Subject: Hand-cranked blower for lighting charcoal

Hello,

We sell barbecue and camping goods and want a hand-cranked air blower for lighting and reviving charcoal, fireplaces and camp fires. Our customers now fan the fire with a piece of card or blow on it with their faces in the smoke. One hand should hold the blower and the other turn the crank. There is no power at the fire, so no batteries. We plan on 200,000 a year.

At an easy 140 turns a minute, the air should leave the outlet at 5 m/s or more. Steady cranking should take no more than 5 N at the hand. A lighting takes about five minutes, and we expect a hundred of them.

It has to pack into a drawer or a rucksack without tools: at most 280 mm long, 100 mm high and 55 mm thick when packed. It should weigh no more than 150 g and hang from a nail or hook.

The outlet is held close to the embers. Reckon with 250 °C at its mouth, and let at least the front 50 mm be able to stand in that heat. What lies behind must not soften. There will be flying ash, and dew if it is left out overnight.

People are rough with such things. If something jams, the crank will get a jerk of 30 N at the hand. The outlet will be leaned on and used as a poker: 30 N sideways at its mouth, from any side, and a pull of 20 N forwards must not take it off or break it.

Children will be near. No opening may let a child's finger reach the fan or the gears.

Please send us your proposal with a check against these points.

Regards,
Purchasing, outdoor goods

---

**What 5 m/s asks of a hand**

A 5 m/s jet carries ½ × 1.2 × 5² = 15 Pa, plus losses on the way. A centrifugal fan can put a good part of ρu² into the air. At a tip speed of 9.5 m/s, ρu² is 1.2 × 9.5² = 108 Pa, which leaves room for a small, simple wheel. With a 31 mm radius that means about 2,900 rpm, or about 21 times the crank's speed.

The jam sets the strength. With a 40 mm crank, 30 N gives 1,200 N mm.

**Fan and step-up**

| Choice | Alternative | Why it loses |
|---|---|---|
| Centrifugal fan, crank parallel to its axis | Axial fan in line with the outlet | Gives only about a tenth of ρu², 11 Pa, and needs a right-angle drive |
| Two gear stages, 34:8 and 49:10 = 20.8:1 | One stage | With a 10-tooth pinion of module 0.5, the wheel is 104 mm across: over the 100 mm height |
| 62 mm impeller | One 4.9:1 stage and a larger impeller | At 686 rpm it needs a 132 mm radius: 264 mm across before any grip |
| Crank that plugs in | Folding crank | Adds a hinge that must take the 1,200 N mm jam, and a 6.8 mm arm folded over the 46.7 mm body uses all but 1.5 mm of the thickness |
| Stainless outlet tube | Aluminium tube | Carries about 200 °C back to the plastic (below) |
| Tube over a spout | Tube inside a split socket | 30 N at the mouth over 15 mm of engagement gives 30 × 66 / 15 = 132 N, prying the seam open |

**A drum with two rooms**

The casing splits in the plane of the fan, so both halves pull along the fan's axis. Each is half of grip, drum, neck and spout. The drum is 75 mm across. The gears have their own chamber on the crank side, behind a 2 mm wall and under a cover, so ash in the air stream is kept off the gears.

Air enters the far side through three rings of 3.5 mm slots, about 600 mm² against 314 mm² in the 20 mm throat. A tongue 1.6 mm from the impeller parts the flow into the neck.

The impeller has 12 forward-curved blades. Its disc clears the gear wall by 1.3 mm, or 1.0 mm at the end of its float. It sits between two bearings on a 2 mm shaft.

**Gears sized for a jam**

- First stage: module 0.8, 10 mm face. Tooth force is 1,200 / 13.6 = 88 N. With a form factor of 0.25, the root carries 88 / (10 × 0.8 × 0.25) = 44 MPa.
- Second stage: module 0.5, 4.4 mm face. The force is 88 × 3.2 / 12.25 = 23 N, which gives about 42 MPa.
- The axle lies above the crank, where the first stage's tooth force presses the second stage into mesh.
- The crank gear runs in the casing on a 5 mm journal and in the cover on a 10.6 mm hub. Knob and tooth forces together put about 100 N on the journal: 100 / (5 × 4.7) = 4.3 MPa.

**A crank that comes out by hand**

A 6 mm square peg carries the torque. Two sprung tongues in the gear's hub drop into notches on the peg, and a firm pull of about 20 N (estimate) frees it. All four faces are notched, so it goes in any way round.

**Keeping the heat at the front**

The tube is a fin. With 10 W/m²K on each face, heat dies away over √(kt/2h): 20 mm in 0.5 mm stainless, 71 mm in aluminium. The spout ends 51 mm behind the mouth. At 250 °C there, it sees 20 + 230 / cosh(51/20) = 56 °C with stainless and about 200 °C with aluminium. ABS softens near 95 °C.

The tube is 0.1 mm tight on the spout and hoops the halves together. A sprung stud on each half snaps into a hole in it. A collar covers the holes and the tube's end.

**Pieces, materials and processes at 200,000 a year**

| Piece | Material | Process and what it asks |
|---|---|---|
| Gear half, inlet half, cover | ABS | Injection moulding: 2 mm walls, 1° draft, cored bosses |
| Impeller | ABS | Moulding: blades stand open on one disc |
| Fan pinion, crank gear | Acetal | Moulding: a thin web in the crank gear; unlike plastics in each mesh |
| Compound gear | PA6-GF30 | Moulding: both sets of teeth in one mould half, to run true |
| Crank | PA6-GF30 | Moulding, parted in the plane of its bends; arm cored |
| Knob | PP | Moulding on a tapered core pin |
| Collar | ABS | Moulding, no undercuts |
| Fan shaft | Stainless 304 | Headed from wire, knurls rolled |
| Nozzle | Stainless 304 | Sawn from stock 15/16 inch welded tube, drilled, polished |
| Axle | Steel | Bought: ISO 2338 dowel, 2.5 × 18 |
| Screws (8) | Blackened steel | Bought: 2.5 × 8 tapping, one size throughout |

The first-stage teeth are 10 to 11 mm long and need 0.6° of draft. The two gears lean opposite ways, so their flanks stay parallel.

**Order of assembly**

1. Press the impeller on the shaft, up to its collar. Grease both shaft bores, pass the shaft through the gear half and press on the pinion until it bottoms.
2. Close the inlet half, whose funnel finds the shaft, and drive five screws.
3. Slip on the collar and press the tube on until the studs snap in.
4. Fit the axle, compound gear and crank gear, all greased; fit the cover with three screws.
5. Snap the knob on the crank and plug it in.

**Check against the brief**

| Target | Verdict |
|---|---|
| 280 mm long | Met: 254 mm with the hanging loop |
| 100 mm high | Met: 85 mm |
| 55 mm thick, packed without tools | Met: 46.7 mm over the hub, crank pulled out; 9 mm thick, it fits flat beside the grip |
| 150 g | About 128 g estimated; to be weighed |
| 5 m/s at 140 rpm | To be tested; 6 m/s expected |
| 5 N at the hand | About 2 N expected (3 N mm × 20.8 / 40 = 1.6 N, plus gear losses); to be tested |
| Hundred lightings | To be tested: 1.5 million fan turns in plain greased bores |
| Front 50 mm in the heat | Met: 51 mm of steel ahead of the spout, 58 mm bare outside |
| 250 °C at the mouth | 56 °C at the spout by the sum above, with only the mouth at 250 °C; to be tested. If the whole front 50 mm gets that hot, the spout softens and needs a heat break: the buyer must say which is meant |
| 30 N jerk | To be tested: teeth 44 MPa, cored crank arm about 60 MPa, more at the peg's core holes and notches |
| 30 N sideways | To be tested: about 4 MPa in a whole spout ring, more beside the stud slots, still to be worked out, and at the sharp corner between grip and drum, which needs a radius |
| 20 N pull | Met by calculation: 10 N per stud on 2.8 × 0.4 mm is 9 MPa, or 18 if one takes it all; ABS yields near 40 MPa, about 25 at 60 °C |
| Child's finger | Met: 3.5 mm slots, and 4 mm openings inside the empty crank socket, against 5.6 mm for a small child's test finger (IEC 61032); the impeller is at least 89 mm inside the mouth |
| Ash and dew | To be tested: gears walled off from the fan, stainless shaft and tube; but the seam has a lip and no gasket, and with the crank out its socket opens into the gear room, where the axle is plain steel. A socket cap and a stainless axle are needed and not in the model yet |
| Hanging | Met: 8 × 15 mm eye |

Weak spots that stay open:

- The grip reaches only 85.5 mm behind the drum, short for a broad hand. The crank's elbow also sweeps past its front 25 mm or so, 24 mm out from its side. Try it with gloves; if knuckles get hit, the grip must grow into the 25 mm of length left.
- The crank gear's teeth clear the chamber wall by 0.29 mm. Listen for rubbing on first samples, and shorten the teeth if there is any.
- The knob can rock by about 1.2 mm each way (estimate), the price of bearings that always turn freely.
- Walls fall to 1.46 mm in the spout, 1.1 mm beside the crank's inner bearing and 1 mm over the axle's end in the cover.
- The slots round the crank gear's tongues shut off in the mould at only 0.6°. Those blades will wear and should be replaceable inserts.

design.py (build123d, millimetres) builds the pieces and their assembly, and ends with product, the parts list, where each made piece names the folder of its shop programs. Its other words: bodies: what moves as one, the first standing still; joins: how the copies of a body hold; joints: a tree, each at 0 in the pose drawn; holds_by: the pair that keeps a setting, or hand, or load; couples: gears, screws, belts and cables; order: each copy with the way it comes from, and how far; show: about six seconds of the product at work; stands: false if it is held, hung or bolted down; yearly: how many are made in a year; spec: the ratings, loads, sizes and flows of such a product.

FILE: design.py
"""Hand-cranked barbecue blower: a split casing, a two-stage step-up gear, a centrifugal impeller and a steel nozzle."""
from functools import cache
from math import acos, copysign, cos, degrees, pi, radians, sin, tan

from build123d import *


# In the casing, X points to the nozzle, Y up, and Z from the seam toward the crank. Round pieces and the crank have their own axis as Z.
WALL, DRAFT, PIN_DRAFT = 2, 1, 0.6
PLAY, FLOAT = 0.2, 0.3  # loose fits, and the rotor's end float each way
JOURNAL_PLAY, PIN_PLAY, LEAD = 0.2, 0.1, 0.4  # greased bores on a moulded and on a steel journal, and their lead-in
PUSH_FIT = 0.1  # the tube is so much tight on the spout and in the collar
KNURL_TIGHT = 0.01  # on the plain wire: the knurl, whose crests stand 0.05 high, is drawn smooth

# Drum, hood and neck
DRUM_R, DRUM_Z, DRUM_EDGE = 37.5, 15, 1.5
TOP, HOOD_R, HOOD_EDGE, HOOD_DRAFT = 40.5, 29.5, 2.5, 3
NOZZLE_Y, NECK_R, NECK_X, NECK_CORNER = 27, 14.5, 52.5, 13.5
TONGUE_AT, TONGUE_L, TONGUE_W, TONGUE_ANGLE = (31.7, 14.6), 7, 1.8, 150  # cut-off next to the blade tips
GUARD_R, GUARD_Z, GUARD_DRAFT, BARS, BAR = 20, 18.5, 10, 6, 1.5  # barred air inlet
INLET_R, SLOT_RINGS, SLOT_W = 17.5, 3, 3.5  # too narrow for a child's finger
LIP, LIP_H, LIP_GAP = 0.85, 1.2, 0.15  # lips at the seam and under the cover

# Grip
GRIP_Z, GRIP_BACK_R, GRIP_BELLY_R, HOLLOW_X = 12, 10.5, 7, -14
GRIP_FRONT, FINGER_ROOT, FINGER_TIP = (-8, 10.5), (-106, 3), (-110, -7.5)
BUTT_X, BUTT_SLANT = -123, 7
BUMP_AT, BUMP_R = (-61, 10), 8
LOOP_Y, LOOP_OUT, LOOP_LONG, LOOP_BAR, LOOP_Z = 13.5, 13.5, 26, 5.5, 3.5

# Lugs
TOP_LUG, TOP_LUG_R, LUG_Z = [(-18.5, 29.5), (6.5, 32.5), (-14.5, 52.5)], 5, 7.5
RIDGE_AT, RIDGE_ANGLE, RIDGE_W, RIDGE_Z, PANEL_W, PANEL_DEPTH = (-5.7, 44.1), -44, 2, 3.4, 4.6, 0.9  # a ridge in a sunk panel
NECK_LUG, NECK_LUG_R = [(35, 8), (41, 6), (48.5, 14.5), (33, 17)], 3
NECK_POCKET_AT, POCKET_D, POCKET_Z = (37.6, 11.3), 2.2, 4.5  # coring
DRUM_LUG_R, DRUM_LUG_ANGLE, DRUM_LUG_W = 41, 235, 6  # its screw shuts the lower half of the drum

# Cover
JOINT_Z, COVER_Z, COVER_R, COVER_EDGE = 16.5, 26.5, 37.2, 1
RIM_D, RIM_H = 13.5, 1
COVER_SCREW_R, COVER_SCREW_ANGLE, WELL_DEPTH = 30, 34, 3.5

# Pan-head tapping screws 2.5 x 8, and their holes
SCREW_D, SCREW_L, HEAD_D, HEAD_H = 2.5, 8, 4.8, 2
PILOT_D, CLEAR_D, BOSS_D, WELL_D, WELL_BOSS_D, HEAD_SEAT = 2, 2.8, 5.4, 5.4, 8.2, 2.2
GRIP_SCREWS, TOP_SCREW, NECK_SCREW = [(-110, 18), (-52, 22)], (-10.5, 41.5), (41, 9.8)  # driven from the inlet side

# Gear train: 20.8 : 1; a jerk of 30 N at the knob puts 45 MPa on the tooth roots; the grease on teeth and bearings is left out
FIRST_MODULE, FIRST_ANGLE, CRANK_TEETH, COMPOUND_TEETH, GEAR_Z, GEAR_W = 0.8, 25, 34, 8, 12.8, 10  # contact ratio 1.33
SECOND_MODULE, SECOND_ANGLE, WHEEL_TEETH, FAN_TEETH, WHEEL_Z, WHEEL_W = 0.5, 22.5, 49, 10, 7.4, 4.4  # contact ratio 1.44
SHIFT, PINION_ADDENDUM, WHEEL_ADDENDUM, TIP_ROOM, ROOT_ROUND = 0.3, 0.95, 1.08, 0.2, 0.35  # in modules
BACKLASH, WEB, GEAR_RIM, COMPOUND_HUB_D = 0.1, 1.8, 1.8, 10.5
HUB_D, HUB_Z = 10.6, 28.2
JOURNAL_D, JOURNAL_CORE_D = 5, 2  # the crank gear's inner end, in a blind bore beside the wheel
PIT_R, PINION_PIT_R = 13.1, 4  # sunk room for the second stage
AXLE_D, AXLE_L, AXLE_Z, AXLE_SOCKET_D, AXLE_BOSS_D, THRUST_BOSS_D = 2.5, 18, 7.3, 2.55, 4.6, 5.8  # shut between two blind sockets
SHAFT_D, SHAFT_L, MAIN_Z, TAIL_Z, TAIL_MOUTH_D = 2, 28, 0.5, 9.5, 3.6  # runs in a moulded bore of each half
SHAFT_COLLAR_D, SHAFT_COLLAR_W = 4, 0.8  # stops the impeller and takes the thrust
PINION_SEAT_D, PINION_SEAT_L, PINION_CAP = 1.8, 5, 1.2  # its knurl passes the main bearing, and its end bottoms in the pinion

# Impeller: 140 rpm at the crank gives 9.5 m/s at the blade tips
FAN_R, EYE_R, BLADES, BLADE, BLADE_SWEEP = 31, 18, 12, 1.5, 10
DISC_Z, DISC, BLADE_H, FAN_HUB_D, FAN_HUB_L, DOME_D = 3.5, 1.5, 13.5, 5.5, 7.5, 8.4  # the dome covers the main bearing

# Crank and knob
CRANK_OFFSET, CRANK_BEARING, CRANK_POSE = 20.5, 194, 213
PEG, PEG_L, PEG_PLAY, SOCKET_L = 6, 10, 0.15, 12
LATCH_W, LATCH_T, LATCH_GAP, WINDOW_R = 2, 1, 1, 6.6  # two spring tongues in the socket's wall
BARB, LATCH_Z, LEAD_IN, LET_GO, LATCH_PRELOAD = 0.45, 19.2, 30, 53, 0.04  # they draw the peg home, any way round, and hold about 20 N
SHOULDER_D, STEM_D, BALL_D, BALL_Z = 9, 6.6, 7.4, 32.5
THROW, ARM_D, ELBOW_Z = 40, 6.8, 39.5
ARM_POCKETS, ARM_POCKET_W, ARM_RIB, PEG_POCKETS = 4, 1.8, 1.6, (22.6, 26)  # cored from one side, as a solid arm would sink
KNOB_Z, KNOB_L, KNOB_D = 43.3, 23, 7.8
CRANK_PIN_D, PIN_ROOT, TIP_BARB = 4.4, 0.4, 0.45
SLIT, SLIT_L = 1.1, 10  # the round tip is slit and a little oval, so that the knob snaps over it

# Nozzle and collar: the tube is pushed over a spout of the casing, and hoops its halves together
TUBE_D, TUBE_WALL, TUBE_L, TUBE_X = 23.812, 0.5, 66, 54  # stock 15/16 inch tube
SPOUT_X, THROAT_R = 69, 10
CATCH_X, CATCH_D, CATCH_H, CATCH_HOLE_D, CATCH_ARM_L, CATCH_ARM_W = 57.5, 2.8, 0.4, 3, 9.5, 3.6  # a sprung stud in each half keys and keeps the tube
COLLAR_R, STEP_R, STEP_X, COLLAR_X = 13, 13.4, 57.5, 62


def polar(r, angle):
    return r * cos(radians(angle)), r * sin(radians(angle))


RATIO = CRANK_TEETH / COMPOUND_TEETH * WHEEL_TEETH / FAN_TEETH
FIRST_STAGE = FIRST_MODULE * (CRANK_TEETH + COMPOUND_TEETH) / 2  # centre distances
SECOND_STAGE = SECOND_MODULE * (WHEEL_TEETH + FAN_TEETH) / 2
# The axle lies on the side where the first stage's tooth force presses the second stage into mesh.
AXLE_BEARING = CRANK_BEARING - degrees(acos((CRANK_OFFSET**2 + SECOND_STAGE**2 - FIRST_STAGE**2) / (2 * CRANK_OFFSET * SECOND_STAGE)))
CRANK_AT, AXLE_AT = polar(CRANK_OFFSET, CRANK_BEARING), polar(SECOND_STAGE, AXLE_BEARING)
COVER_SCREWS = [polar(COVER_SCREW_R, COVER_SCREW_ANGLE + 120 * k) for k in range(3)]
LUG_SCREWS = [TOP_SCREW, NECK_SCREW, polar(DRUM_LUG_R, DRUM_LUG_ANGLE)]
CASING_SCREWS = GRIP_SCREWS + LUG_SCREWS
SEAT_Z = COVER_Z - WELL_DEPTH  # under the heads of the cover's screws
POST_Z = SEAT_Z - 1.5
CHAMBER_R, FLOOR_Z, PIT_Z = COVER_R - WALL - LIP_GAP, GEAR_Z - 2 * FLOAT, WHEEL_Z - 2 * FLOAT  # of the gear chamber
JOURNAL_Z, SHOULDER_Z = PIT_Z + PLAY, COVER_Z - WALL - PLAY  # the crank gear's thrust faces
COMPOUND_Z, COMPOUND_TOP = WHEEL_Z + WHEEL_W - WEB, GEAR_Z + GEAR_W  # the compound gear's
FAN_HUB_Z = MAIN_Z - FLOAT - SHAFT_COLLAR_W
SHAFT_Z = WHEEL_Z + PINION_SEAT_L - SHAFT_L
PEG_Z = HUB_Z - PEG_L
BARB_Z = LATCH_Z + BARB / tan(radians(LET_GO))
TUBE_BORE_R = TUBE_D / 2 - TUBE_WALL
LEAN = tan(radians(DRAFT))


def cone(d, z0, z1, draft=DRAFT, edge=0):
    """A boss or hole of diameter d at z0 that narrows by its draft toward z1, where its edge may be rounded."""
    with BuildPart() as boss:
        with BuildSketch(Plane((0, 0, z0), x_dir=(1, 0, 0), z_dir=(0, 0, z1 - z0))):
            Circle(d / 2)
        extrude(amount=abs(z1 - z0), taper=draft)
        if edge:
            fillet(boss.faces().sort_by_distance((0, 0, z1))[0].edges(), edge)
    return boss.part


def rod(d, z0, z1):
    """A journal or a bore, without draft."""
    return cone(d, z0, z1, 0)


def bore(d, z0, z1, lead=LEAD, draft=0):
    """A bore with a lead-in at its mouth, z0."""
    with BuildPart() as hole:
        add([cone(d, z0, z1, draft), cone(d + 2 * lead, z0, z0 + copysign(lead + 0.1, z1 - z0), 45)])
    return hole.part


def top_edges(builder):
    return builder.faces().sort_by(Axis.Z)[-1].edges()


def off_seam(face):
    return [edge for edge in face.edges() if edge.center().Z > 0.1]


def neck_section(x, top, corner, draft, inset):
    bottom, z = NOZZLE_Y - NECK_R + inset, NECK_R - inset
    lean = z * tan(radians(draft))
    with BuildSketch(Plane.YZ.offset(x)) as section:
        Polygon((bottom, 0), (top - inset, 0), (top - inset - lean, z), (bottom + lean, z), align=None)
        fillet(section.vertices().group_by(Axis.Y)[-1], corner - inset)
    return section.sketch.face()


@cache
def duct(inset, height, end, edge=0):
    """Half of the drum, with the hood that rises from it and runs from square to round; inset from the outside."""
    with BuildPart() as body:
        square = neck_section(0, TOP, HOOD_EDGE, HOOD_DRAFT, inset)
        loft([square, neck_section(end + 0.5, NOZZLE_Y + NECK_R, NECK_CORNER, DRAFT, inset)], ruled=True)
        revolve(square, Axis((0, TOP - HOOD_R, 0), (0, 0, 1)), 60)
        add(cone(2 * (DRUM_R - inset), 0, height, edge=edge))
        split(bisect_by=Plane((end, 0, 0), z_dir=(-1, 0, -LEAN)))
        if not inset:
            fillet(off_seam(body.faces().sort_by(Axis.X)[-1]), 0.7)
    return body.part


@cache
def grip(inset):
    """Half of the grip: round back, flat side, finger stop, slanted butt and a bump for the forefinger."""
    rear = BUTT_X - 10
    butt = Plane((BUTT_X + inset, TOP, 0), z_dir=(*polar(1, BUTT_SLANT), -LEAN))
    with BuildPart() as body:
        with BuildSketch() as side:
            Polygon(GRIP_FRONT, (GRIP_FRONT[0], TOP), (rear, TOP), (rear, FINGER_TIP[1]), FINGER_TIP, FINGER_ROOT, align=None)
            fillet(side.vertices().sort_by_distance(FINGER_TIP)[0], GRIP_BELLY_R + 1.5)
            fillet(side.vertices().sort_by_distance(FINGER_ROOT)[0], 2)
            if inset:
                offset(amount=-inset)
        extrude(amount=GRIP_Z - inset, taper=DRAFT)
        fillet(top_edges(body).sort_by(Axis.Y)[-1], GRIP_BACK_R - inset)
        fillet([edge for edge in top_edges(body) if edge.center().Y < GRIP_FRONT[1]], GRIP_BELLY_R - inset)
        split(bisect_by=butt)
        fillet(off_seam(body.faces().sort_by(Axis(butt.origin, butt.z_dir))[0]), 0.4 if inset else 1.4)
        with Locations(BUMP_AT):
            Sphere(BUMP_R - inset, arc_size1=0, rotation=(0, 0, 90), align=None)
    return body.part


def grip_hollow():
    """The room in the grip; the walls of drum and hood run on through it and shut the fan chamber."""
    with BuildPart() as hollow:
        add(grip(WALL))
        for y, r in ((0, DRUM_R), (TOP - HOOD_R, HOOD_R)):
            with Locations((0, y)):
                add(cone(2 * (r + 0.3), GRIP_Z, -1), mode=Mode.SUBTRACT)
        split(bisect_by=Plane((HOLLOW_X, 0, 0), z_dir=(-1, 0, -LEAN)))
    return hollow.part


def seam(lap):
    """The rooms' outline at the seam, lapping into the wall; it stops short of the spout and of the grip's front."""
    with BuildSketch() as outline:
        for body, end in ((duct(WALL - lap, DRUM_Z, NECK_X - WALL), NECK_X - 3 * WALL), (grip(WALL - lap), -DRUM_R - 3)):
            add(split(body.faces().sort_by(Axis.Z)[0], Plane.YZ.offset(end + lap), Keep.BOTTOM, mode=Mode.PRIVATE))
    return outline.sketch


def lugs(tab_z):
    """The screw lugs above the drum, under the neck and under the drum, and the hanging loop on the butt."""
    with BuildPart() as body:
        with BuildSketch() as side:
            Polygon(*TOP_LUG, align=None)
            fillet(side.vertices().sort_by(Axis.Y)[-1], TOP_LUG_R)
        extrude(amount=LUG_Z, taper=12)
        fillet(top_edges(body), 3)
        with BuildSketch(), Locations(RIDGE_AT):
            RectangleRounded(PANEL_W, 2 * PANEL_DEPTH, 0.4, rotation=RIDGE_ANGLE)
        extrude(amount=LUG_Z, taper=-5, mode=Mode.SUBTRACT)
        with BuildSketch(), Locations(Pos(*RIDGE_AT) * Rot(0, 0, RIDGE_ANGLE) * Pos(0, -PANEL_DEPTH)):
            RectangleRounded(RIDGE_W, RIDGE_W + PANEL_DEPTH, 0.6)
        extrude(amount=RIDGE_Z, taper=5)
        with BuildSketch() as side:
            Polygon(*NECK_LUG, align=None)
            fillet(side.vertices().sort_by(Axis.Y)[0], NECK_LUG_R)
            with Locations(polar(DRUM_R, DRUM_LUG_ANGLE)):
                SlotCenterToCenter(2 * (DRUM_LUG_R - DRUM_R), DRUM_LUG_W, rotation=DRUM_LUG_ANGLE)
        extrude(amount=tab_z, taper=DRAFT)
        with BuildSketch(), Locations(Pos(BUTT_X, TOP) * Rot(0, 0, BUTT_SLANT) * Pos(0, LOOP_Y - TOP)):
            RectangleRounded(2 * LOOP_OUT, LOOP_LONG, 3)
            with Locations((WALL / 2, 0)):
                Rectangle(LOOP_OUT, 2 * LOOP_LONG, align=(Align.MIN, Align.CENTER), mode=Mode.SUBTRACT)
            RectangleRounded(2 * (LOOP_OUT - LOOP_BAR), LOOP_LONG - 2 * LOOP_BAR, 1.5, mode=Mode.SUBTRACT)  # eye for a nail
        extrude(amount=LOOP_Z, taper=2)
    return body.part


def spout():
    """Half of the plug that the tube is pushed over, with a ramped stud on a sprung arm; solid until the throat is cut."""
    seat, top, root = TUBE_BORE_R + PUSH_FIT / 2, TUBE_BORE_R + CATCH_H, NECK_X - LEAD
    axis = Axis((0, NOZZLE_Y, 0), (1, 0, 0))
    with BuildPart() as stud:
        with BuildSketch(Plane.XY.shift_origin((CATCH_X, NOZZLE_Y, 0))):
            Polygon((-CATCH_D, 0), (CATCH_D, 0), (CATCH_D, seat - LEAD), (0, top), (-CATCH_D, top), align=None)
        revolve(axis=axis, revolution_arc=180)
        with Locations((CATCH_X, NOZZLE_Y)):
            add(rod(CATCH_D, 0, NECK_R), mode=Mode.INTERSECT)
    with BuildPart() as plug:
        with BuildSketch(Plane.XY.shift_origin(axis.position)):
            Polygon((root, 0), (SPOUT_X, 0), (SPOUT_X, seat - LEAD), (SPOUT_X - 1.5, seat), (NECK_X + LEAD, seat), (root, seat + 2 * LEAD), align=None)
        revolve(axis=axis, revolution_arc=180)
        split(bisect_by=Plane((SPOUT_X, 0, 0), z_dir=(-1, 0, -LEAN)))
        add(stud.part)
        with BuildSketch(), Locations((CATCH_X - CATCH_ARM_W / 2 + CATCH_ARM_L, NOZZLE_Y)):  # the slot round the arm leaves the ring whole at both ends
            Rectangle(CATCH_ARM_L + LATCH_GAP, CATCH_ARM_W + 2 * LATCH_GAP, align=(Align.MAX, Align.CENTER))
            Rectangle(CATCH_ARM_L, CATCH_ARM_W, align=(Align.MAX, Align.CENTER), mode=Mode.SUBTRACT)
        extrude(amount=NECK_R, mode=Mode.SUBTRACT)
    return plug.part


def half_shell(drum_z, drum_edge, tab_z):
    """What both casing halves share, on the +Z side of the seam."""
    with BuildPart() as body:
        add([duct(0, drum_z, NECK_X, drum_edge), grip(0), lugs(tab_z), spout()])
        add([duct(WALL, DRUM_Z - WALL, NECK_X - WALL, 0.8), grip_hollow()], mode=Mode.SUBTRACT)
        with BuildSketch(Plane.XY.offset(DRUM_Z - 1)), Locations(TONGUE_AT):
            SlotOverall(TONGUE_L, TONGUE_W, rotation=TONGUE_ANGLE)
        extrude(amount=1 - DRUM_Z, taper=PIN_DRAFT)
        with Locations(Pos(0, NOZZLE_Y) * Rot(0, 90, 0)):  # the throat and its bell mouth
            add([rod(2 * THROAT_R, NECK_X - WALL, SPOUT_X), cone(2 * (THROAT_R + 1.2), NECK_X - WALL - 0.5, NECK_X + 1, 25)], mode=Mode.SUBTRACT)
    return body.part


def pit(wall):
    """The room for the compound gear's wheel and the fan pinion, grown by a wall."""
    with BuildPart() as room:
        for at, r in ((AXLE_AT, PIT_R), ((0, 0), PINION_PIT_R)):
            with Locations(at):
                add(cone(2 * (r + wall), FLOOR_Z - wall, PIT_Z - wall, edge=0.3 + wall / 2))
    return room.part


def make_gear_half():
    with BuildPart() as half:
        add(half_shell(JOINT_Z, 0, LUG_Z))
        extrude(seam(LIP + LIP_GAP), LIP_H + PLAY, dir=(0, 0, 1), mode=Mode.SUBTRACT)
        add(cone(2 * (COVER_R - WALL + LIP), JOINT_Z, JOINT_Z + LIP_H, 4))
        add(cone(2 * (CHAMBER_R + WALL - PLAY), DRUM_Z, FLOOR_Z - WALL))  # gear chamber
        add(cone(2 * CHAMBER_R, JOINT_Z + LIP_H, FLOOR_Z, edge=0.4), mode=Mode.SUBTRACT)
        with Locations(*GRIP_SCREWS):
            add(cone(BOSS_D, GRIP_Z - 1, 0))
            add(cone(PILOT_D, 0, GRIP_Z - WALL, PIN_DRAFT), mode=Mode.SUBTRACT)
        with Locations(*LUG_SCREWS):
            add(cone(PILOT_D, 0, LUG_Z - 1, PIN_DRAFT), mode=Mode.SUBTRACT)
        with Locations(NECK_POCKET_AT):
            add(cone(POCKET_D, 0, POCKET_Z), mode=Mode.SUBTRACT)
        with Locations(*COVER_SCREWS):
            add(cone(BOSS_D, FLOOR_Z, POST_Z))
            add(cone(PILOT_D, POST_Z, SEAT_Z - SCREW_L - 0.7, PIN_DRAFT), mode=Mode.SUBTRACT)
        add(pit(WALL))
        with Locations(CRANK_AT):  # the crank gear's inner bearing
            add(cone(JOURNAL_D + 2 * WALL, FLOOR_Z - 1, PIT_Z - 0.8 * WALL, edge=0.5))
            add(bore(JOURNAL_D + JOURNAL_PLAY, FLOOR_Z, PIT_Z, PLAY, PIN_DRAFT), mode=Mode.SUBTRACT)
            add(cone(JOURNAL_D / 2, PIT_Z, PIT_Z - FLOAT), mode=Mode.SUBTRACT)  # holds grease, and clears the gear's gate mark
        add(pit(0), mode=Mode.SUBTRACT)
        with Locations(AXLE_AT):  # thrust boss and blind socket
            add(cone(THRUST_BOSS_D, PIT_Z, COMPOUND_Z - PLAY))
            add(rod(AXLE_SOCKET_D, AXLE_Z, COMPOUND_Z), mode=Mode.SUBTRACT)
        add([cone(SHAFT_D + 1.8, PIT_Z, WHEEL_Z - FLOAT), cone(BOSS_D, PIT_Z - WALL, MAIN_Z)])  # the fan shaft's main bearing
        add(bore(SHAFT_D + PIN_PLAY, MAIN_Z, WHEEL_Z), mode=Mode.SUBTRACT)
    return half.part


def screw_wells():
    """Room for the heads of the casing's screws, on the +Z side of the seam."""
    with BuildPart() as wells:
        with Locations(*CASING_SCREWS):
            add(cone(WELL_D, DRUM_Z, HEAD_SEAT))
    return wells.part


def make_inlet_half():
    with BuildPart() as half:
        add(half_shell(DRUM_Z, DRUM_EDGE, HEAD_SEAT))
        with BuildSketch():
            add(seam(LIP))
            add(half.faces().filter_by(Plane.XY).group_by(Axis.Z)[0], mode=Mode.INTERSECT)
        extrude(amount=LIP_H, dir=(0, 0, -1))
        add(cone(2 * GUARD_R, DRUM_Z, GUARD_Z, GUARD_DRAFT, edge=1))
        add(cone(2 * (INLET_R + 0.8), DRUM_Z - WALL, GUARD_Z - WALL, GUARD_DRAFT), mode=Mode.SUBTRACT)
        with BuildSketch(Plane.XY.offset(GUARD_Z)):  # rings of inlet slots
            for ring in range(SLOT_RINGS):
                Circle(INLET_R - ring * (SLOT_W + BAR))
                Circle(INLET_R - ring * (SLOT_W + BAR) - SLOT_W, mode=Mode.SUBTRACT)
            with PolarLocations(INLET_R / 2, BARS):
                Rectangle(INLET_R + 1, BAR, mode=Mode.SUBTRACT)
        extrude(amount=-WALL - 0.5, mode=Mode.SUBTRACT)
        add(cone(BOSS_D, GUARD_Z - WALL, TAIL_Z))  # the fan shaft's tail bearing; its funnel finds the shaft as the casing closes
        add(bore(SHAFT_D + PIN_PLAY, TAIL_Z, GUARD_Z - WALL, (TAIL_MOUTH_D - SHAFT_D) / 2), mode=Mode.SUBTRACT)
        with Locations(*GRIP_SCREWS):
            add(cone(WELL_BOSS_D, GRIP_Z - 1, 0))
        add(screw_wells(), mode=Mode.SUBTRACT)
        with Locations(*CASING_SCREWS):
            add(rod(CLEAR_D, 0, GRIP_Z), mode=Mode.SUBTRACT)
        mirror(about=Plane.XY, mode=Mode.REPLACE)
    return half.part

def make_cover():
    inside = COVER_Z - WALL
    with BuildPart() as cover:
        add(cone(2 * COVER_R, JOINT_Z, COVER_Z, edge=COVER_EDGE))
        add(cone(2 * (COVER_R - WALL), JOINT_Z, inside, edge=0.4), mode=Mode.SUBTRACT)
        add(cone(2 * (COVER_R - WALL + LIP + LIP_GAP), JOINT_Z, JOINT_Z + LIP_H + PLAY), mode=Mode.SUBTRACT)
        with Locations(CRANK_AT):
            add(cone(RIM_D, COVER_Z, COVER_Z + RIM_H, 5, edge=0.7))
            add(bore(HUB_D + JOURNAL_PLAY, inside, HUB_Z, PLAY), mode=Mode.SUBTRACT)
        with Locations(*COVER_SCREWS):
            add(cone(WELL_BOSS_D, inside, POST_Z))
            add(cone(WELL_D, COVER_Z, SEAT_Z), mode=Mode.SUBTRACT)
            add(rod(CLEAR_D, JOINT_Z, COVER_Z), mode=Mode.SUBTRACT)
        with Locations(AXLE_AT):
            add(cone(AXLE_BOSS_D, inside, COMPOUND_TOP + PLAY))
            add(bore(AXLE_SOCKET_D, COMPOUND_TOP + PLAY, AXLE_Z + AXLE_L + PLAY), mode=Mode.SUBTRACT)
    return cover.part


@cache
def gear_outline(module, teeth, pressure_angle, fuller=0):
    """The first tooth lies on +X. Pinions are shifted out and wheels in; the wheels give the backlash. fuller grows the outline all round."""
    shift, addendum, thinning = (SHIFT, PINION_ADDENDUM, 0) if teeth <= FAN_TEETH else (-SHIFT, WHEEL_ADDENDUM, BACKLASH)
    alpha, pitch = radians(pressure_angle), module * teeth / 2
    base, tip = pitch * cos(alpha), pitch + module * (shift + addendum) + fuller
    root = tip - module * (PINION_ADDENDUM + WHEEL_ADDENDUM + TIP_ROOM)
    thickness = module * (pi / 2 + 2 * shift * tan(alpha)) - thinning + 2 * fuller / cos(alpha)
    start = max(base, root - 0.05)

    def flank(r, side):
        roll = acos(min(base / r, 1))
        return polar(r, side * degrees(thickness / (2 * pitch) + tan(alpha) - alpha - tan(roll) + roll))

    with BuildSketch() as tooth:
        with BuildLine():
            for side in (-1, 1):
                Spline(*[flank(start + (tip - start) * (k / 5) ** 1.5, side) for k in range(6)])
            Line(flank(tip, -1), flank(tip, 1))
            Polyline(flank(start, -1), flank(root - 0.3, -1), flank(root - 0.3, 1), flank(start, 1))
        make_face()
    with BuildSketch() as outline:
        Circle(root)
        with PolarLocations(0, teeth):
            add(tooth.sketch)
        fillet(outline.vertices().group_by(lambda corner: round(Vector(corner).length, 3))[0], ROOT_ROUND * module)
    return outline.sketch


def wide_teeth(teeth, z0, z1):
    """Teeth of the first stage, true at mid-face and drafted from z0 to z1; its two gears lean opposite ways, so that their flanks lie parallel."""
    lean = copysign(tan(radians(PIN_DRAFT)), z1 - z0)
    with BuildPart() as gear:
        for z in (z0, z1):
            with BuildSketch(Plane.XY.offset(z)):
                add(gear_outline(FIRST_MODULE, teeth, FIRST_ANGLE, (GEAR_Z + GEAR_W / 2 - z) * lean))
        loft(ruled=True)
    return gear.part


def recess(module, teeth, z0, z1):
    """The hollow inside a wheel's rim, from its open side to its web."""
    root_d = module * (teeth - 2 * (SHIFT + PINION_ADDENDUM + TIP_ROOM))
    return cone(root_d - 2 * GEAR_RIM, z0, z1, edge=0.6)


def barbs(depth, width):
    """The barbs on the socket's tongues; deeper, the notches in the peg."""
    tip_z = LATCH_Z + depth / tan(radians(LET_GO))
    with BuildPart() as pair:
        with BuildSketch(Plane.XZ):
            Polygon((PEG / 2, LATCH_Z), (PEG / 2, tip_z + depth / tan(radians(LEAD_IN))), (PEG / 2 - depth, tip_z), align=None)
            mirror(about=Plane.YZ)
        extrude(amount=width / 2, both=True)
    return pair.part


def latch_windows(top):
    """The slots that free the two tongues, cleared up to top under their barbs. They open to the gear's underside, outside the journal."""
    with BuildPart() as windows:
        with BuildSketch(Plane.XY.offset(FLOOR_Z)):
            Rectangle(2 * WINDOW_R, LATCH_W + 2 * LATCH_GAP)
            Rectangle(PEG + 2 * LATCH_T, LATCH_W, mode=Mode.SUBTRACT)
            Rectangle(PEG - 2 * BARB, 2 * WINDOW_R, mode=Mode.SUBTRACT)
        extrude(amount=SHOULDER_Z - FLOOR_Z, taper=PIN_DRAFT)
        with BuildSketch(Plane.XY.offset(FLOOR_Z)):
            Rectangle(PEG + 4 * LATCH_T, LATCH_W + 2 * PLAY)
            Rectangle(PEG - 2 * BARB, 2 * WINDOW_R, mode=Mode.SUBTRACT)
        extrude(amount=top - FLOOR_Z)
    return windows.part


def make_crank_gear():
    with BuildPart() as gear:
        add(wide_teeth(CRANK_TEETH, COMPOUND_TOP, GEAR_Z))
        add(recess(FIRST_MODULE, CRANK_TEETH, COMPOUND_TOP, GEAR_Z + WEB), mode=Mode.SUBTRACT)
        add([rod(HUB_D, GEAR_Z, HUB_Z), cone(HUB_D + WEB, GEAR_Z, SHOULDER_Z), cone(JOURNAL_D, GEAR_Z, JOURNAL_Z, PIN_DRAFT, edge=0.3)])
        fillet(gear.edges().filter_by(GeomType.CIRCLE).sort_by_distance((0, 0, GEAR_Z))[0], 0.6)
        with BuildSketch(Plane.XY.offset(HUB_Z)):
            RectangleRounded(PEG + PEG_PLAY, PEG + PEG_PLAY, 0.3)
        extrude(amount=SOCKET_L, dir=(0, 0, -1), taper=PIN_DRAFT, mode=Mode.SUBTRACT)
        add([cone(JOURNAL_CORE_D, HUB_Z - SOCKET_L, JOURNAL_Z + WALL), latch_windows(LATCH_Z)], mode=Mode.SUBTRACT)
        add(barbs(BARB, LATCH_W))
    return gear.part


def make_compound_gear():
    with BuildPart() as gear:
        with BuildSketch(Plane.XY.offset(WHEEL_Z)):
            add(gear_outline(SECOND_MODULE, WHEEL_TEETH, SECOND_ANGLE))
        extrude(amount=WHEEL_W)
        add(recess(SECOND_MODULE, WHEEL_TEETH, WHEEL_Z, COMPOUND_Z), mode=Mode.SUBTRACT)
        add(cone(COMPOUND_HUB_D, COMPOUND_Z, WHEEL_Z))  # a ring round the casing's thrust boss
        add(cone(COMPOUND_HUB_D - 2 * WEB, WHEEL_Z, COMPOUND_Z), mode=Mode.SUBTRACT)
        add(wide_teeth(COMPOUND_TEETH, WHEEL_Z + WHEEL_W, COMPOUND_TOP))
        add(rod(AXLE_D + PIN_PLAY, COMPOUND_Z, COMPOUND_TOP), mode=Mode.SUBTRACT)
    return gear.part


def make_fan_pinion():
    with BuildPart() as pinion:
        with BuildSketch(Plane.XY.offset(WHEEL_Z)):
            add(gear_outline(SECOND_MODULE, FAN_TEETH, SECOND_ANGLE))
        extrude(amount=PINION_SEAT_L + PINION_CAP)
        add(rod(PINION_SEAT_D - KNURL_TIGHT, WHEEL_Z, WHEEL_Z + PINION_SEAT_L), mode=Mode.SUBTRACT)
    return pinion.part


def make_impeller():
    """Forward-curved blades on a disc, open toward the inlet."""
    face, tip = DISC_Z - DISC, FAN_R - BLADE / 2 - 0.1
    with BuildPart() as blade:
        with BuildSketch(Plane.XY.offset(face)):
            with BuildLine() as camber:
                ThreePointArc((EYE_R, 0), ((EYE_R + tip) / 2, 0), polar(tip, -BLADE_SWEEP))
            SlotArc(camber.wire(), BLADE)
        extrude(amount=BLADE_H, dir=(0, 0, -1), taper=0.7)
    with BuildPart() as fan:
        add(cone(2 * FAN_R, face, DISC_Z))
        add(cone(DOME_D + 2 * DISC, face, FAN_HUB_Z - DISC, 5, edge=DISC))
        fillet(fan.edges().filter_by(GeomType.CIRCLE).filter_by_position(Axis.Z, face - 0.01, face + 0.01).sort_by(SortBy.RADIUS)[0], 1)
        add(cone(FAN_HUB_D, FAN_HUB_Z, FAN_HUB_Z - FAN_HUB_L))
        with PolarLocations(0, BLADES):
            add(blade.part)
        add([cone(DOME_D, DISC_Z, FAN_HUB_Z, 5, edge=0.5), rod(SHAFT_D - KNURL_TIGHT, FAN_HUB_Z - FAN_HUB_L, DISC_Z)], mode=Mode.SUBTRACT)
    return fan.part


def steel_pin(d, length):
    with BuildPart() as pin:
        add(rod(d, 0, length))
        chamfer(pin.edges().filter_by(GeomType.CIRCLE), d / 10)
    return pin.part


def make_fan_shaft():
    """Knurled under the impeller's hub and under the pinion."""
    collar = FAN_HUB_Z - SHAFT_Z
    with BuildPart() as shaft:
        add([steel_pin(SHAFT_D, SHAFT_L - PINION_SEAT_L), steel_pin(PINION_SEAT_D, SHAFT_L), rod(SHAFT_COLLAR_D, collar, collar + SHAFT_COLLAR_W)])
    return shaft.part


def make_axle():
    return steel_pin(AXLE_D, AXLE_L)


def crank_pockets():
    """Coring that keeps the crank's walls even, along its arm and in its peg."""
    ball, arm = Vector(0, BALL_Z), Vector(THROW, ELBOW_Z - BALL_Z)
    pitch = (arm.length + ARM_POCKET_W + ARM_RIB) / ARM_POCKETS
    with BuildPart() as pockets:
        with BuildSketch(Plane.XZ.offset(-SHOULDER_D / 2 - 0.1)):
            with Locations(Pos(ball + arm / 2) * Rot(0, 0, arm.get_angle(Vector(1, 0)))), GridLocations(pitch, 0, ARM_POCKETS, 1):
                SlotOverall(pitch - ARM_RIB, ARM_POCKET_W)
            with Locations(*[(0, z) for z in PEG_POCKETS]):
                Circle(ARM_POCKET_W / 2)
        extrude(amount=SHOULDER_D / 2 + 0.4, taper=2)
    return pockets.part


def make_crank():
    ball, elbow = Vector(0, 0, BALL_Z), Vector(THROW, 0, ELBOW_Z)
    root, barb = KNOB_Z - PLAY, KNOB_Z + KNOB_L + PLAY
    r, pin = BALL_D / 2, CRANK_PIN_D / 2
    neck = pin - KNOB_L * tan(radians(PIN_DRAFT))
    with BuildPart() as crank:
        with BuildSketch(Plane.XY.offset(HUB_Z)):
            RectangleRounded(PEG, PEG, 0.5)
        extrude(amount=PEG_L, dir=(0, 0, -1), taper=PIN_DRAFT)
        chamfer(crank.edges().group_by(Axis.Z)[0], 0.3)
        with Locations((0, 0, LATCH_PRELOAD)), PolarLocations(0, 2, angular_range=180):  # a notch in each of the four faces
            add(barbs(BARB + 0.1, PEG), mode=Mode.SUBTRACT)
        add(cone(SHOULDER_D, HUB_Z, HUB_Z + 1.3, 20))
        add(rod(STEM_D, HUB_Z, BALL_Z))
        with Locations(ball):
            Sphere(r, rotation=(90, 0, 0))
        with BuildSketch(Plane(ball, z_dir=elbow - ball)):
            Circle(ARM_D / 2)
        extrude(amount=(elbow - ball).length)
        with BuildSketch(Plane.XZ.shift_origin((THROW, 0, 0))):  # elbow and knob pin
            with BuildLine():
                RadiusArc((0, ELBOW_Z - r), (r, ELBOW_Z), -r)
                Polyline((r, ELBOW_Z), (r, root), (pin + PIN_ROOT, root), (pin, root + PIN_ROOT), (neck, barb), (0, barb), (0, ELBOW_Z - r))
            make_face()
        revolve(axis=Axis(elbow, (0, 0, 1)))
        with Locations((THROW - TIP_BARB, 0), (THROW + TIP_BARB, 0)):  # each half of the tip passes the knob's bore when pressed in
            add(cone(2 * neck, barb, barb + 1.4 + neck, 0, edge=neck - 0.1))
        with BuildSketch(Plane.XZ), Locations((THROW, barb)):
            SlotOverall(2 * SLIT_L, SLIT, rotation=90)
        extrude(amount=CRANK_PIN_D, both=True, mode=Mode.SUBTRACT)
        add(crank_pockets(), mode=Mode.SUBTRACT)
    return crank.part


def make_knob():
    with BuildPart() as knob:
        add(cone(KNOB_D, 0, KNOB_L, PIN_DRAFT, edge=0.6))
        add(cone(CRANK_PIN_D + PLAY, 0, KNOB_L, PIN_DRAFT), mode=Mode.SUBTRACT)
        add(cone(CRANK_PIN_D + PLAY + 2 * PIN_ROOT, 0, 1, 45), mode=Mode.SUBTRACT)  # clears the pin's root
    return knob.part


def make_collar():
    """It covers the tube's end and holes, and its lip lies shut in between tube and neck. Its axis is Z, measured like the casing's X."""
    with BuildPart() as collar:
        add(cone(2 * STEP_R, NECK_X, STEP_X, edge=0.2))
        add(cone(2 * COLLAR_R, STEP_X, COLLAR_X, 1.2))
        add(bore(2 * TUBE_BORE_R + PLAY, NECK_X, TUBE_X), mode=Mode.SUBTRACT)
        add(rod(TUBE_D - PUSH_FIT, TUBE_X, COLLAR_X), mode=Mode.SUBTRACT)
        add(cone(TUBE_D + PUSH_FIT, COLLAR_X, TUBE_X), mode=Mode.SUBTRACT)  # leads the tube in
        with BuildSketch(Plane.XY.offset(NECK_X)):  # two gaps in the lip pass the studs
            Rectangle(TUBE_D, CATCH_ARM_W)
            Circle((TUBE_D - PUSH_FIT) / 2, mode=Mode.INTERSECT)
        extrude(amount=TUBE_X - NECK_X, mode=Mode.SUBTRACT)
    return collar.part


def make_nozzle():
    with BuildPart() as tube:
        add(rod(TUBE_D, 0, TUBE_L))
        add(rod(2 * TUBE_BORE_R, 0, TUBE_L), mode=Mode.SUBTRACT)
        with Locations(Pos(0, 0, CATCH_X - TUBE_X) * Rot(0, 90, 0)):
            Hole(CATCH_HOLE_D / 2)
    return tube.part


def make_screw():
    with BuildPart() as screw:
        add(cone(HEAD_D, 0, HEAD_H, 0, edge=1))
        add(rod(SCREW_D, 0, 2 - SCREW_L))
        add(cone(SCREW_D, 2 - SCREW_L, -SCREW_L, 26))
        with BuildSketch(Plane.XY.offset(HEAD_H)), PolarLocations(0, 2, angular_range=180):
            Rectangle(2.6, 0.6)
        extrude(amount=-1.2, mode=Mode.SUBTRACT)
    return screw.part


def meshed(wheel_at, wheel_turn, teeth, pinion_at, pinion_teeth):
    """How far a pinion is turned so that its gaps take the wheel's teeth."""
    line = Vector(1, 0).get_signed_angle(Vector(pinion_at) - Vector(wheel_at), Vector(0, 0, 1))
    return line + 180 + (180 + (line - wheel_turn) * teeth) / pinion_teeth


FRAME = Pos(0, 0, DRUM_R) * Rot(90, 0, 0)
COMPOUND_POSE = meshed(CRANK_AT, CRANK_POSE, CRANK_TEETH, AXLE_AT, COMPOUND_TEETH)
FAN_POSE = meshed(AXLE_AT, COMPOUND_POSE, WHEEL_TEETH, (0, 0), FAN_TEETH)
ON_CRANK = FRAME * Pos(*CRANK_AT) * Rot(0, 0, CRANK_POSE)
ON_AXLE = FRAME * Pos(*AXLE_AT)
ON_KNOB = ON_CRANK * Pos(THROW, 0, KNOB_Z)
ON_NOZZLE = FRAME * Pos(0, NOZZLE_Y) * Rot(0, 90, 0)

if __name__ == "__main__":
    screw = make_screw()
    assembly = Compound(children=[
        FRAME * make_gear_half(),  # Gear half-1
        FRAME * make_inlet_half(),  # Inlet half-1
        FRAME * make_cover(),  # Cover-1
        FRAME * make_impeller(),  # Impeller-1
        FRAME * Pos(0, 0, SHAFT_Z) * make_fan_shaft(),  # Fan shaft-1
        FRAME * Rot(0, 0, FAN_POSE) * make_fan_pinion(),  # Fan pinion-1
        ON_AXLE * Pos(0, 0, AXLE_Z) * make_axle(),  # Axle-1
        ON_AXLE * Rot(0, 0, COMPOUND_POSE) * make_compound_gear(),  # Compound gear-1
        ON_CRANK * make_crank_gear(),  # Crank gear-1
        ON_CRANK * make_crank(),  # Crank-1
        ON_KNOB * make_knob(),  # Knob-1
        ON_NOZZLE * make_collar(),  # Collar-1
        ON_NOZZLE * Pos(0, 0, TUBE_X) * make_nozzle(),  # Nozzle-1
        *[FRAME * Pos(x, y, SEAT_Z) * screw for x, y in COVER_SCREWS],  # Screw
        *[FRAME * Pos(x, y, -HEAD_SEAT) * Rot(180, 0, 0) * screw for x, y in CASING_SCREWS],  # Screw
    ])

NEAR, FAR, FORWARD, UP = [0, -1, 0], [0, 1, 0], [1, 0, 0], [0, 0, 1]
MOUTH = [TUBE_X + TUBE_L - 2, 0, DRUM_R + NOZZLE_Y]
product = {
    "name": "Hand-cranked barbecue blower",
    "yearly": 200000,
    "pieces": {
        "Gear half": {"folder": "gear_half", "material": "ABS", "finish": "black plastic"},
        "Inlet half": {"folder": "inlet_half", "material": "ABS", "finish": "black plastic"},
        "Cover": {"folder": "cover", "material": "ABS", "finish": "black plastic"},
        "Impeller": {"folder": "impeller", "material": "ABS", "finish": "black plastic"},
        "Fan shaft": {"folder": "fan_shaft", "material": "stainless steel 304", "finish": "stainless steel"},
        "Fan pinion": {"folder": "fan_pinion", "material": "acetal (POM)", "finish": "white plastic"},
        "Compound gear": {"folder": "compound_gear", "material": "PA6-GF30", "finish": "white plastic"},
        "Crank gear": {"folder": "crank_gear", "material": "acetal (POM)", "finish": "black plastic"},
        "Crank": {"folder": "crank", "material": "PA6-GF30", "finish": "black plastic"},
        "Knob": {"folder": "knob", "material": "PP", "finish": "black plastic"},
        "Collar": {"folder": "collar", "material": "ABS", "finish": "black plastic"},
        "Nozzle": {"folder": "nozzle", "material": "stainless steel 304", "finish": "polished stainless steel"},
        "Axle": {"bought": f"ISO2338 {AXLE_D}x{AXLE_L}"},
        "Screw": {"bought": f"TAPPING {SCREW_D}x{SCREW_L}", "finish": "blackened steel"},  # black zinc-plated
    },
    "bodies": {
        "casing": ["Gear half-1"],
        "crank": ["Crank gear-1", "Crank-1"],
        "knob": ["Knob-1"],
        "compound": ["Compound gear-1"],
        "fan": ["Impeller-1", "Fan shaft-1", "Fan pinion-1"],
    },
    "joins": [
        ["Impeller-1", "Fan shaft-1", "press"],
        ["Fan pinion-1", "Fan shaft-1", "press"],
        ["Crank-1", "Crank gear-1", "snap"],  # a ramped detent: the square carries the torque, and a firm pull frees the crank for packing
        ["Nozzle-1", "Collar-1", "press"],
        ["Nozzle-1", "Gear half-1", "press"],  # tight on the spout
        ["Nozzle-1", "Inlet half-1", "press"],
        ["Nozzle-1", "Gear half-1", "snap"],  # a stud in each hole
        ["Nozzle-1", "Inlet half-1", "snap"],
        ["Knob-1", "Crank-1", "snap"],  # the barbs only keep it on: it spins freely
    ],
    "joints": [
        {"name": "crank", "type": "hinge", "on": "casing", "moves": "crank", "at": list(ON_CRANK.position), "axis": FAR, "holds_by": "hand"},
        {"name": "knob", "type": "hinge", "on": "crank", "moves": "knob", "at": list(ON_KNOB.position), "axis": FAR},
        {"name": "compound", "type": "hinge", "on": "casing", "moves": "compound", "at": list(ON_AXLE.position), "axis": FAR},
        {"name": "fan", "type": "hinge", "on": "casing", "moves": "fan", "at": list(FRAME.position), "axis": FAR},
    ],
    "couples": [
        {"follows": "compound", "drive": "crank", "ratio": -CRANK_TEETH / COMPOUND_TEETH, "between": ["Compound gear-1", "Crank gear-1"]},
        {"follows": "fan", "drive": "compound", "ratio": -WHEEL_TEETH / FAN_TEETH, "between": ["Fan pinion-1", "Compound gear-1"]},
    ],
    "order": [
        {"put": ["Gear half-1"]},
        {"group": "rotor", "steps": [{"put": ["Fan shaft-1"]}, {"put": ["Impeller-1"], "from": FAR, "travel": 30}]},
        {"put": ["@rotor"], "from": FAR, "travel": 30},
        {"put": ["Fan pinion-1"], "from": NEAR, "travel": 15},
        {"put": ["Inlet half-1"], "from": FAR, "travel": 30},
        {"put": ["Screw-4", "Screw-5", "Screw-6", "Screw-7", "Screw-8"], "from": FAR, "travel": 30},
        {"put": ["Collar-1"], "from": FORWARD, "travel": 25},
        {"put": ["Nozzle-1"], "from": FORWARD, "travel": 25},
        {"put": ["Axle-1"], "from": NEAR, "travel": 20},
        {"put": ["Compound gear-1"], "from": NEAR, "travel": 20},
        {"put": ["Crank gear-1"], "from": NEAR, "travel": 20},
        {"put": ["Cover-1"], "from": NEAR, "travel": 20},
        {"put": ["Screw-1", "Screw-2", "Screw-3"], "from": NEAR, "travel": 20},
        {"group": "handle", "steps": [{"put": ["Crank-1"]}, {"put": ["Knob-1"], "from": NEAR, "travel": 35}]},
        {"put": ["@handle"], "from": NEAR, "travel": 20},
    ],
    "show": [{"move": {"crank": 1440, "knob": -1440}, "seconds": 6, "steady": True}],
    "stands": False,
    "spec": {
        "size": [255, None, None],
        "grams": 128,
        "work": [{"drive": "crank", "by": "hand", "out": "fan", "travel": 360 * RATIO, "newtons": 3}],  # N mm of air drag and friction at full speed
        "loads": [
            {"joint": "crank", "newtons": 30},
            {"on": "Nozzle-1", "newtons": 20, "way": FORWARD},
            {"on": "Nozzle-1", "newtons": 30, "way": FAR, "at": MOUTH},
            {"on": "Nozzle-1", "newtons": 30, "way": UP, "at": MOUTH},
        ],
        "flows": [{"of": "air", "bar": 0.0003, "in": [13, GUARD_Z - 1, DRUM_R + 7.5], "out": MOUTH}],
    },
}
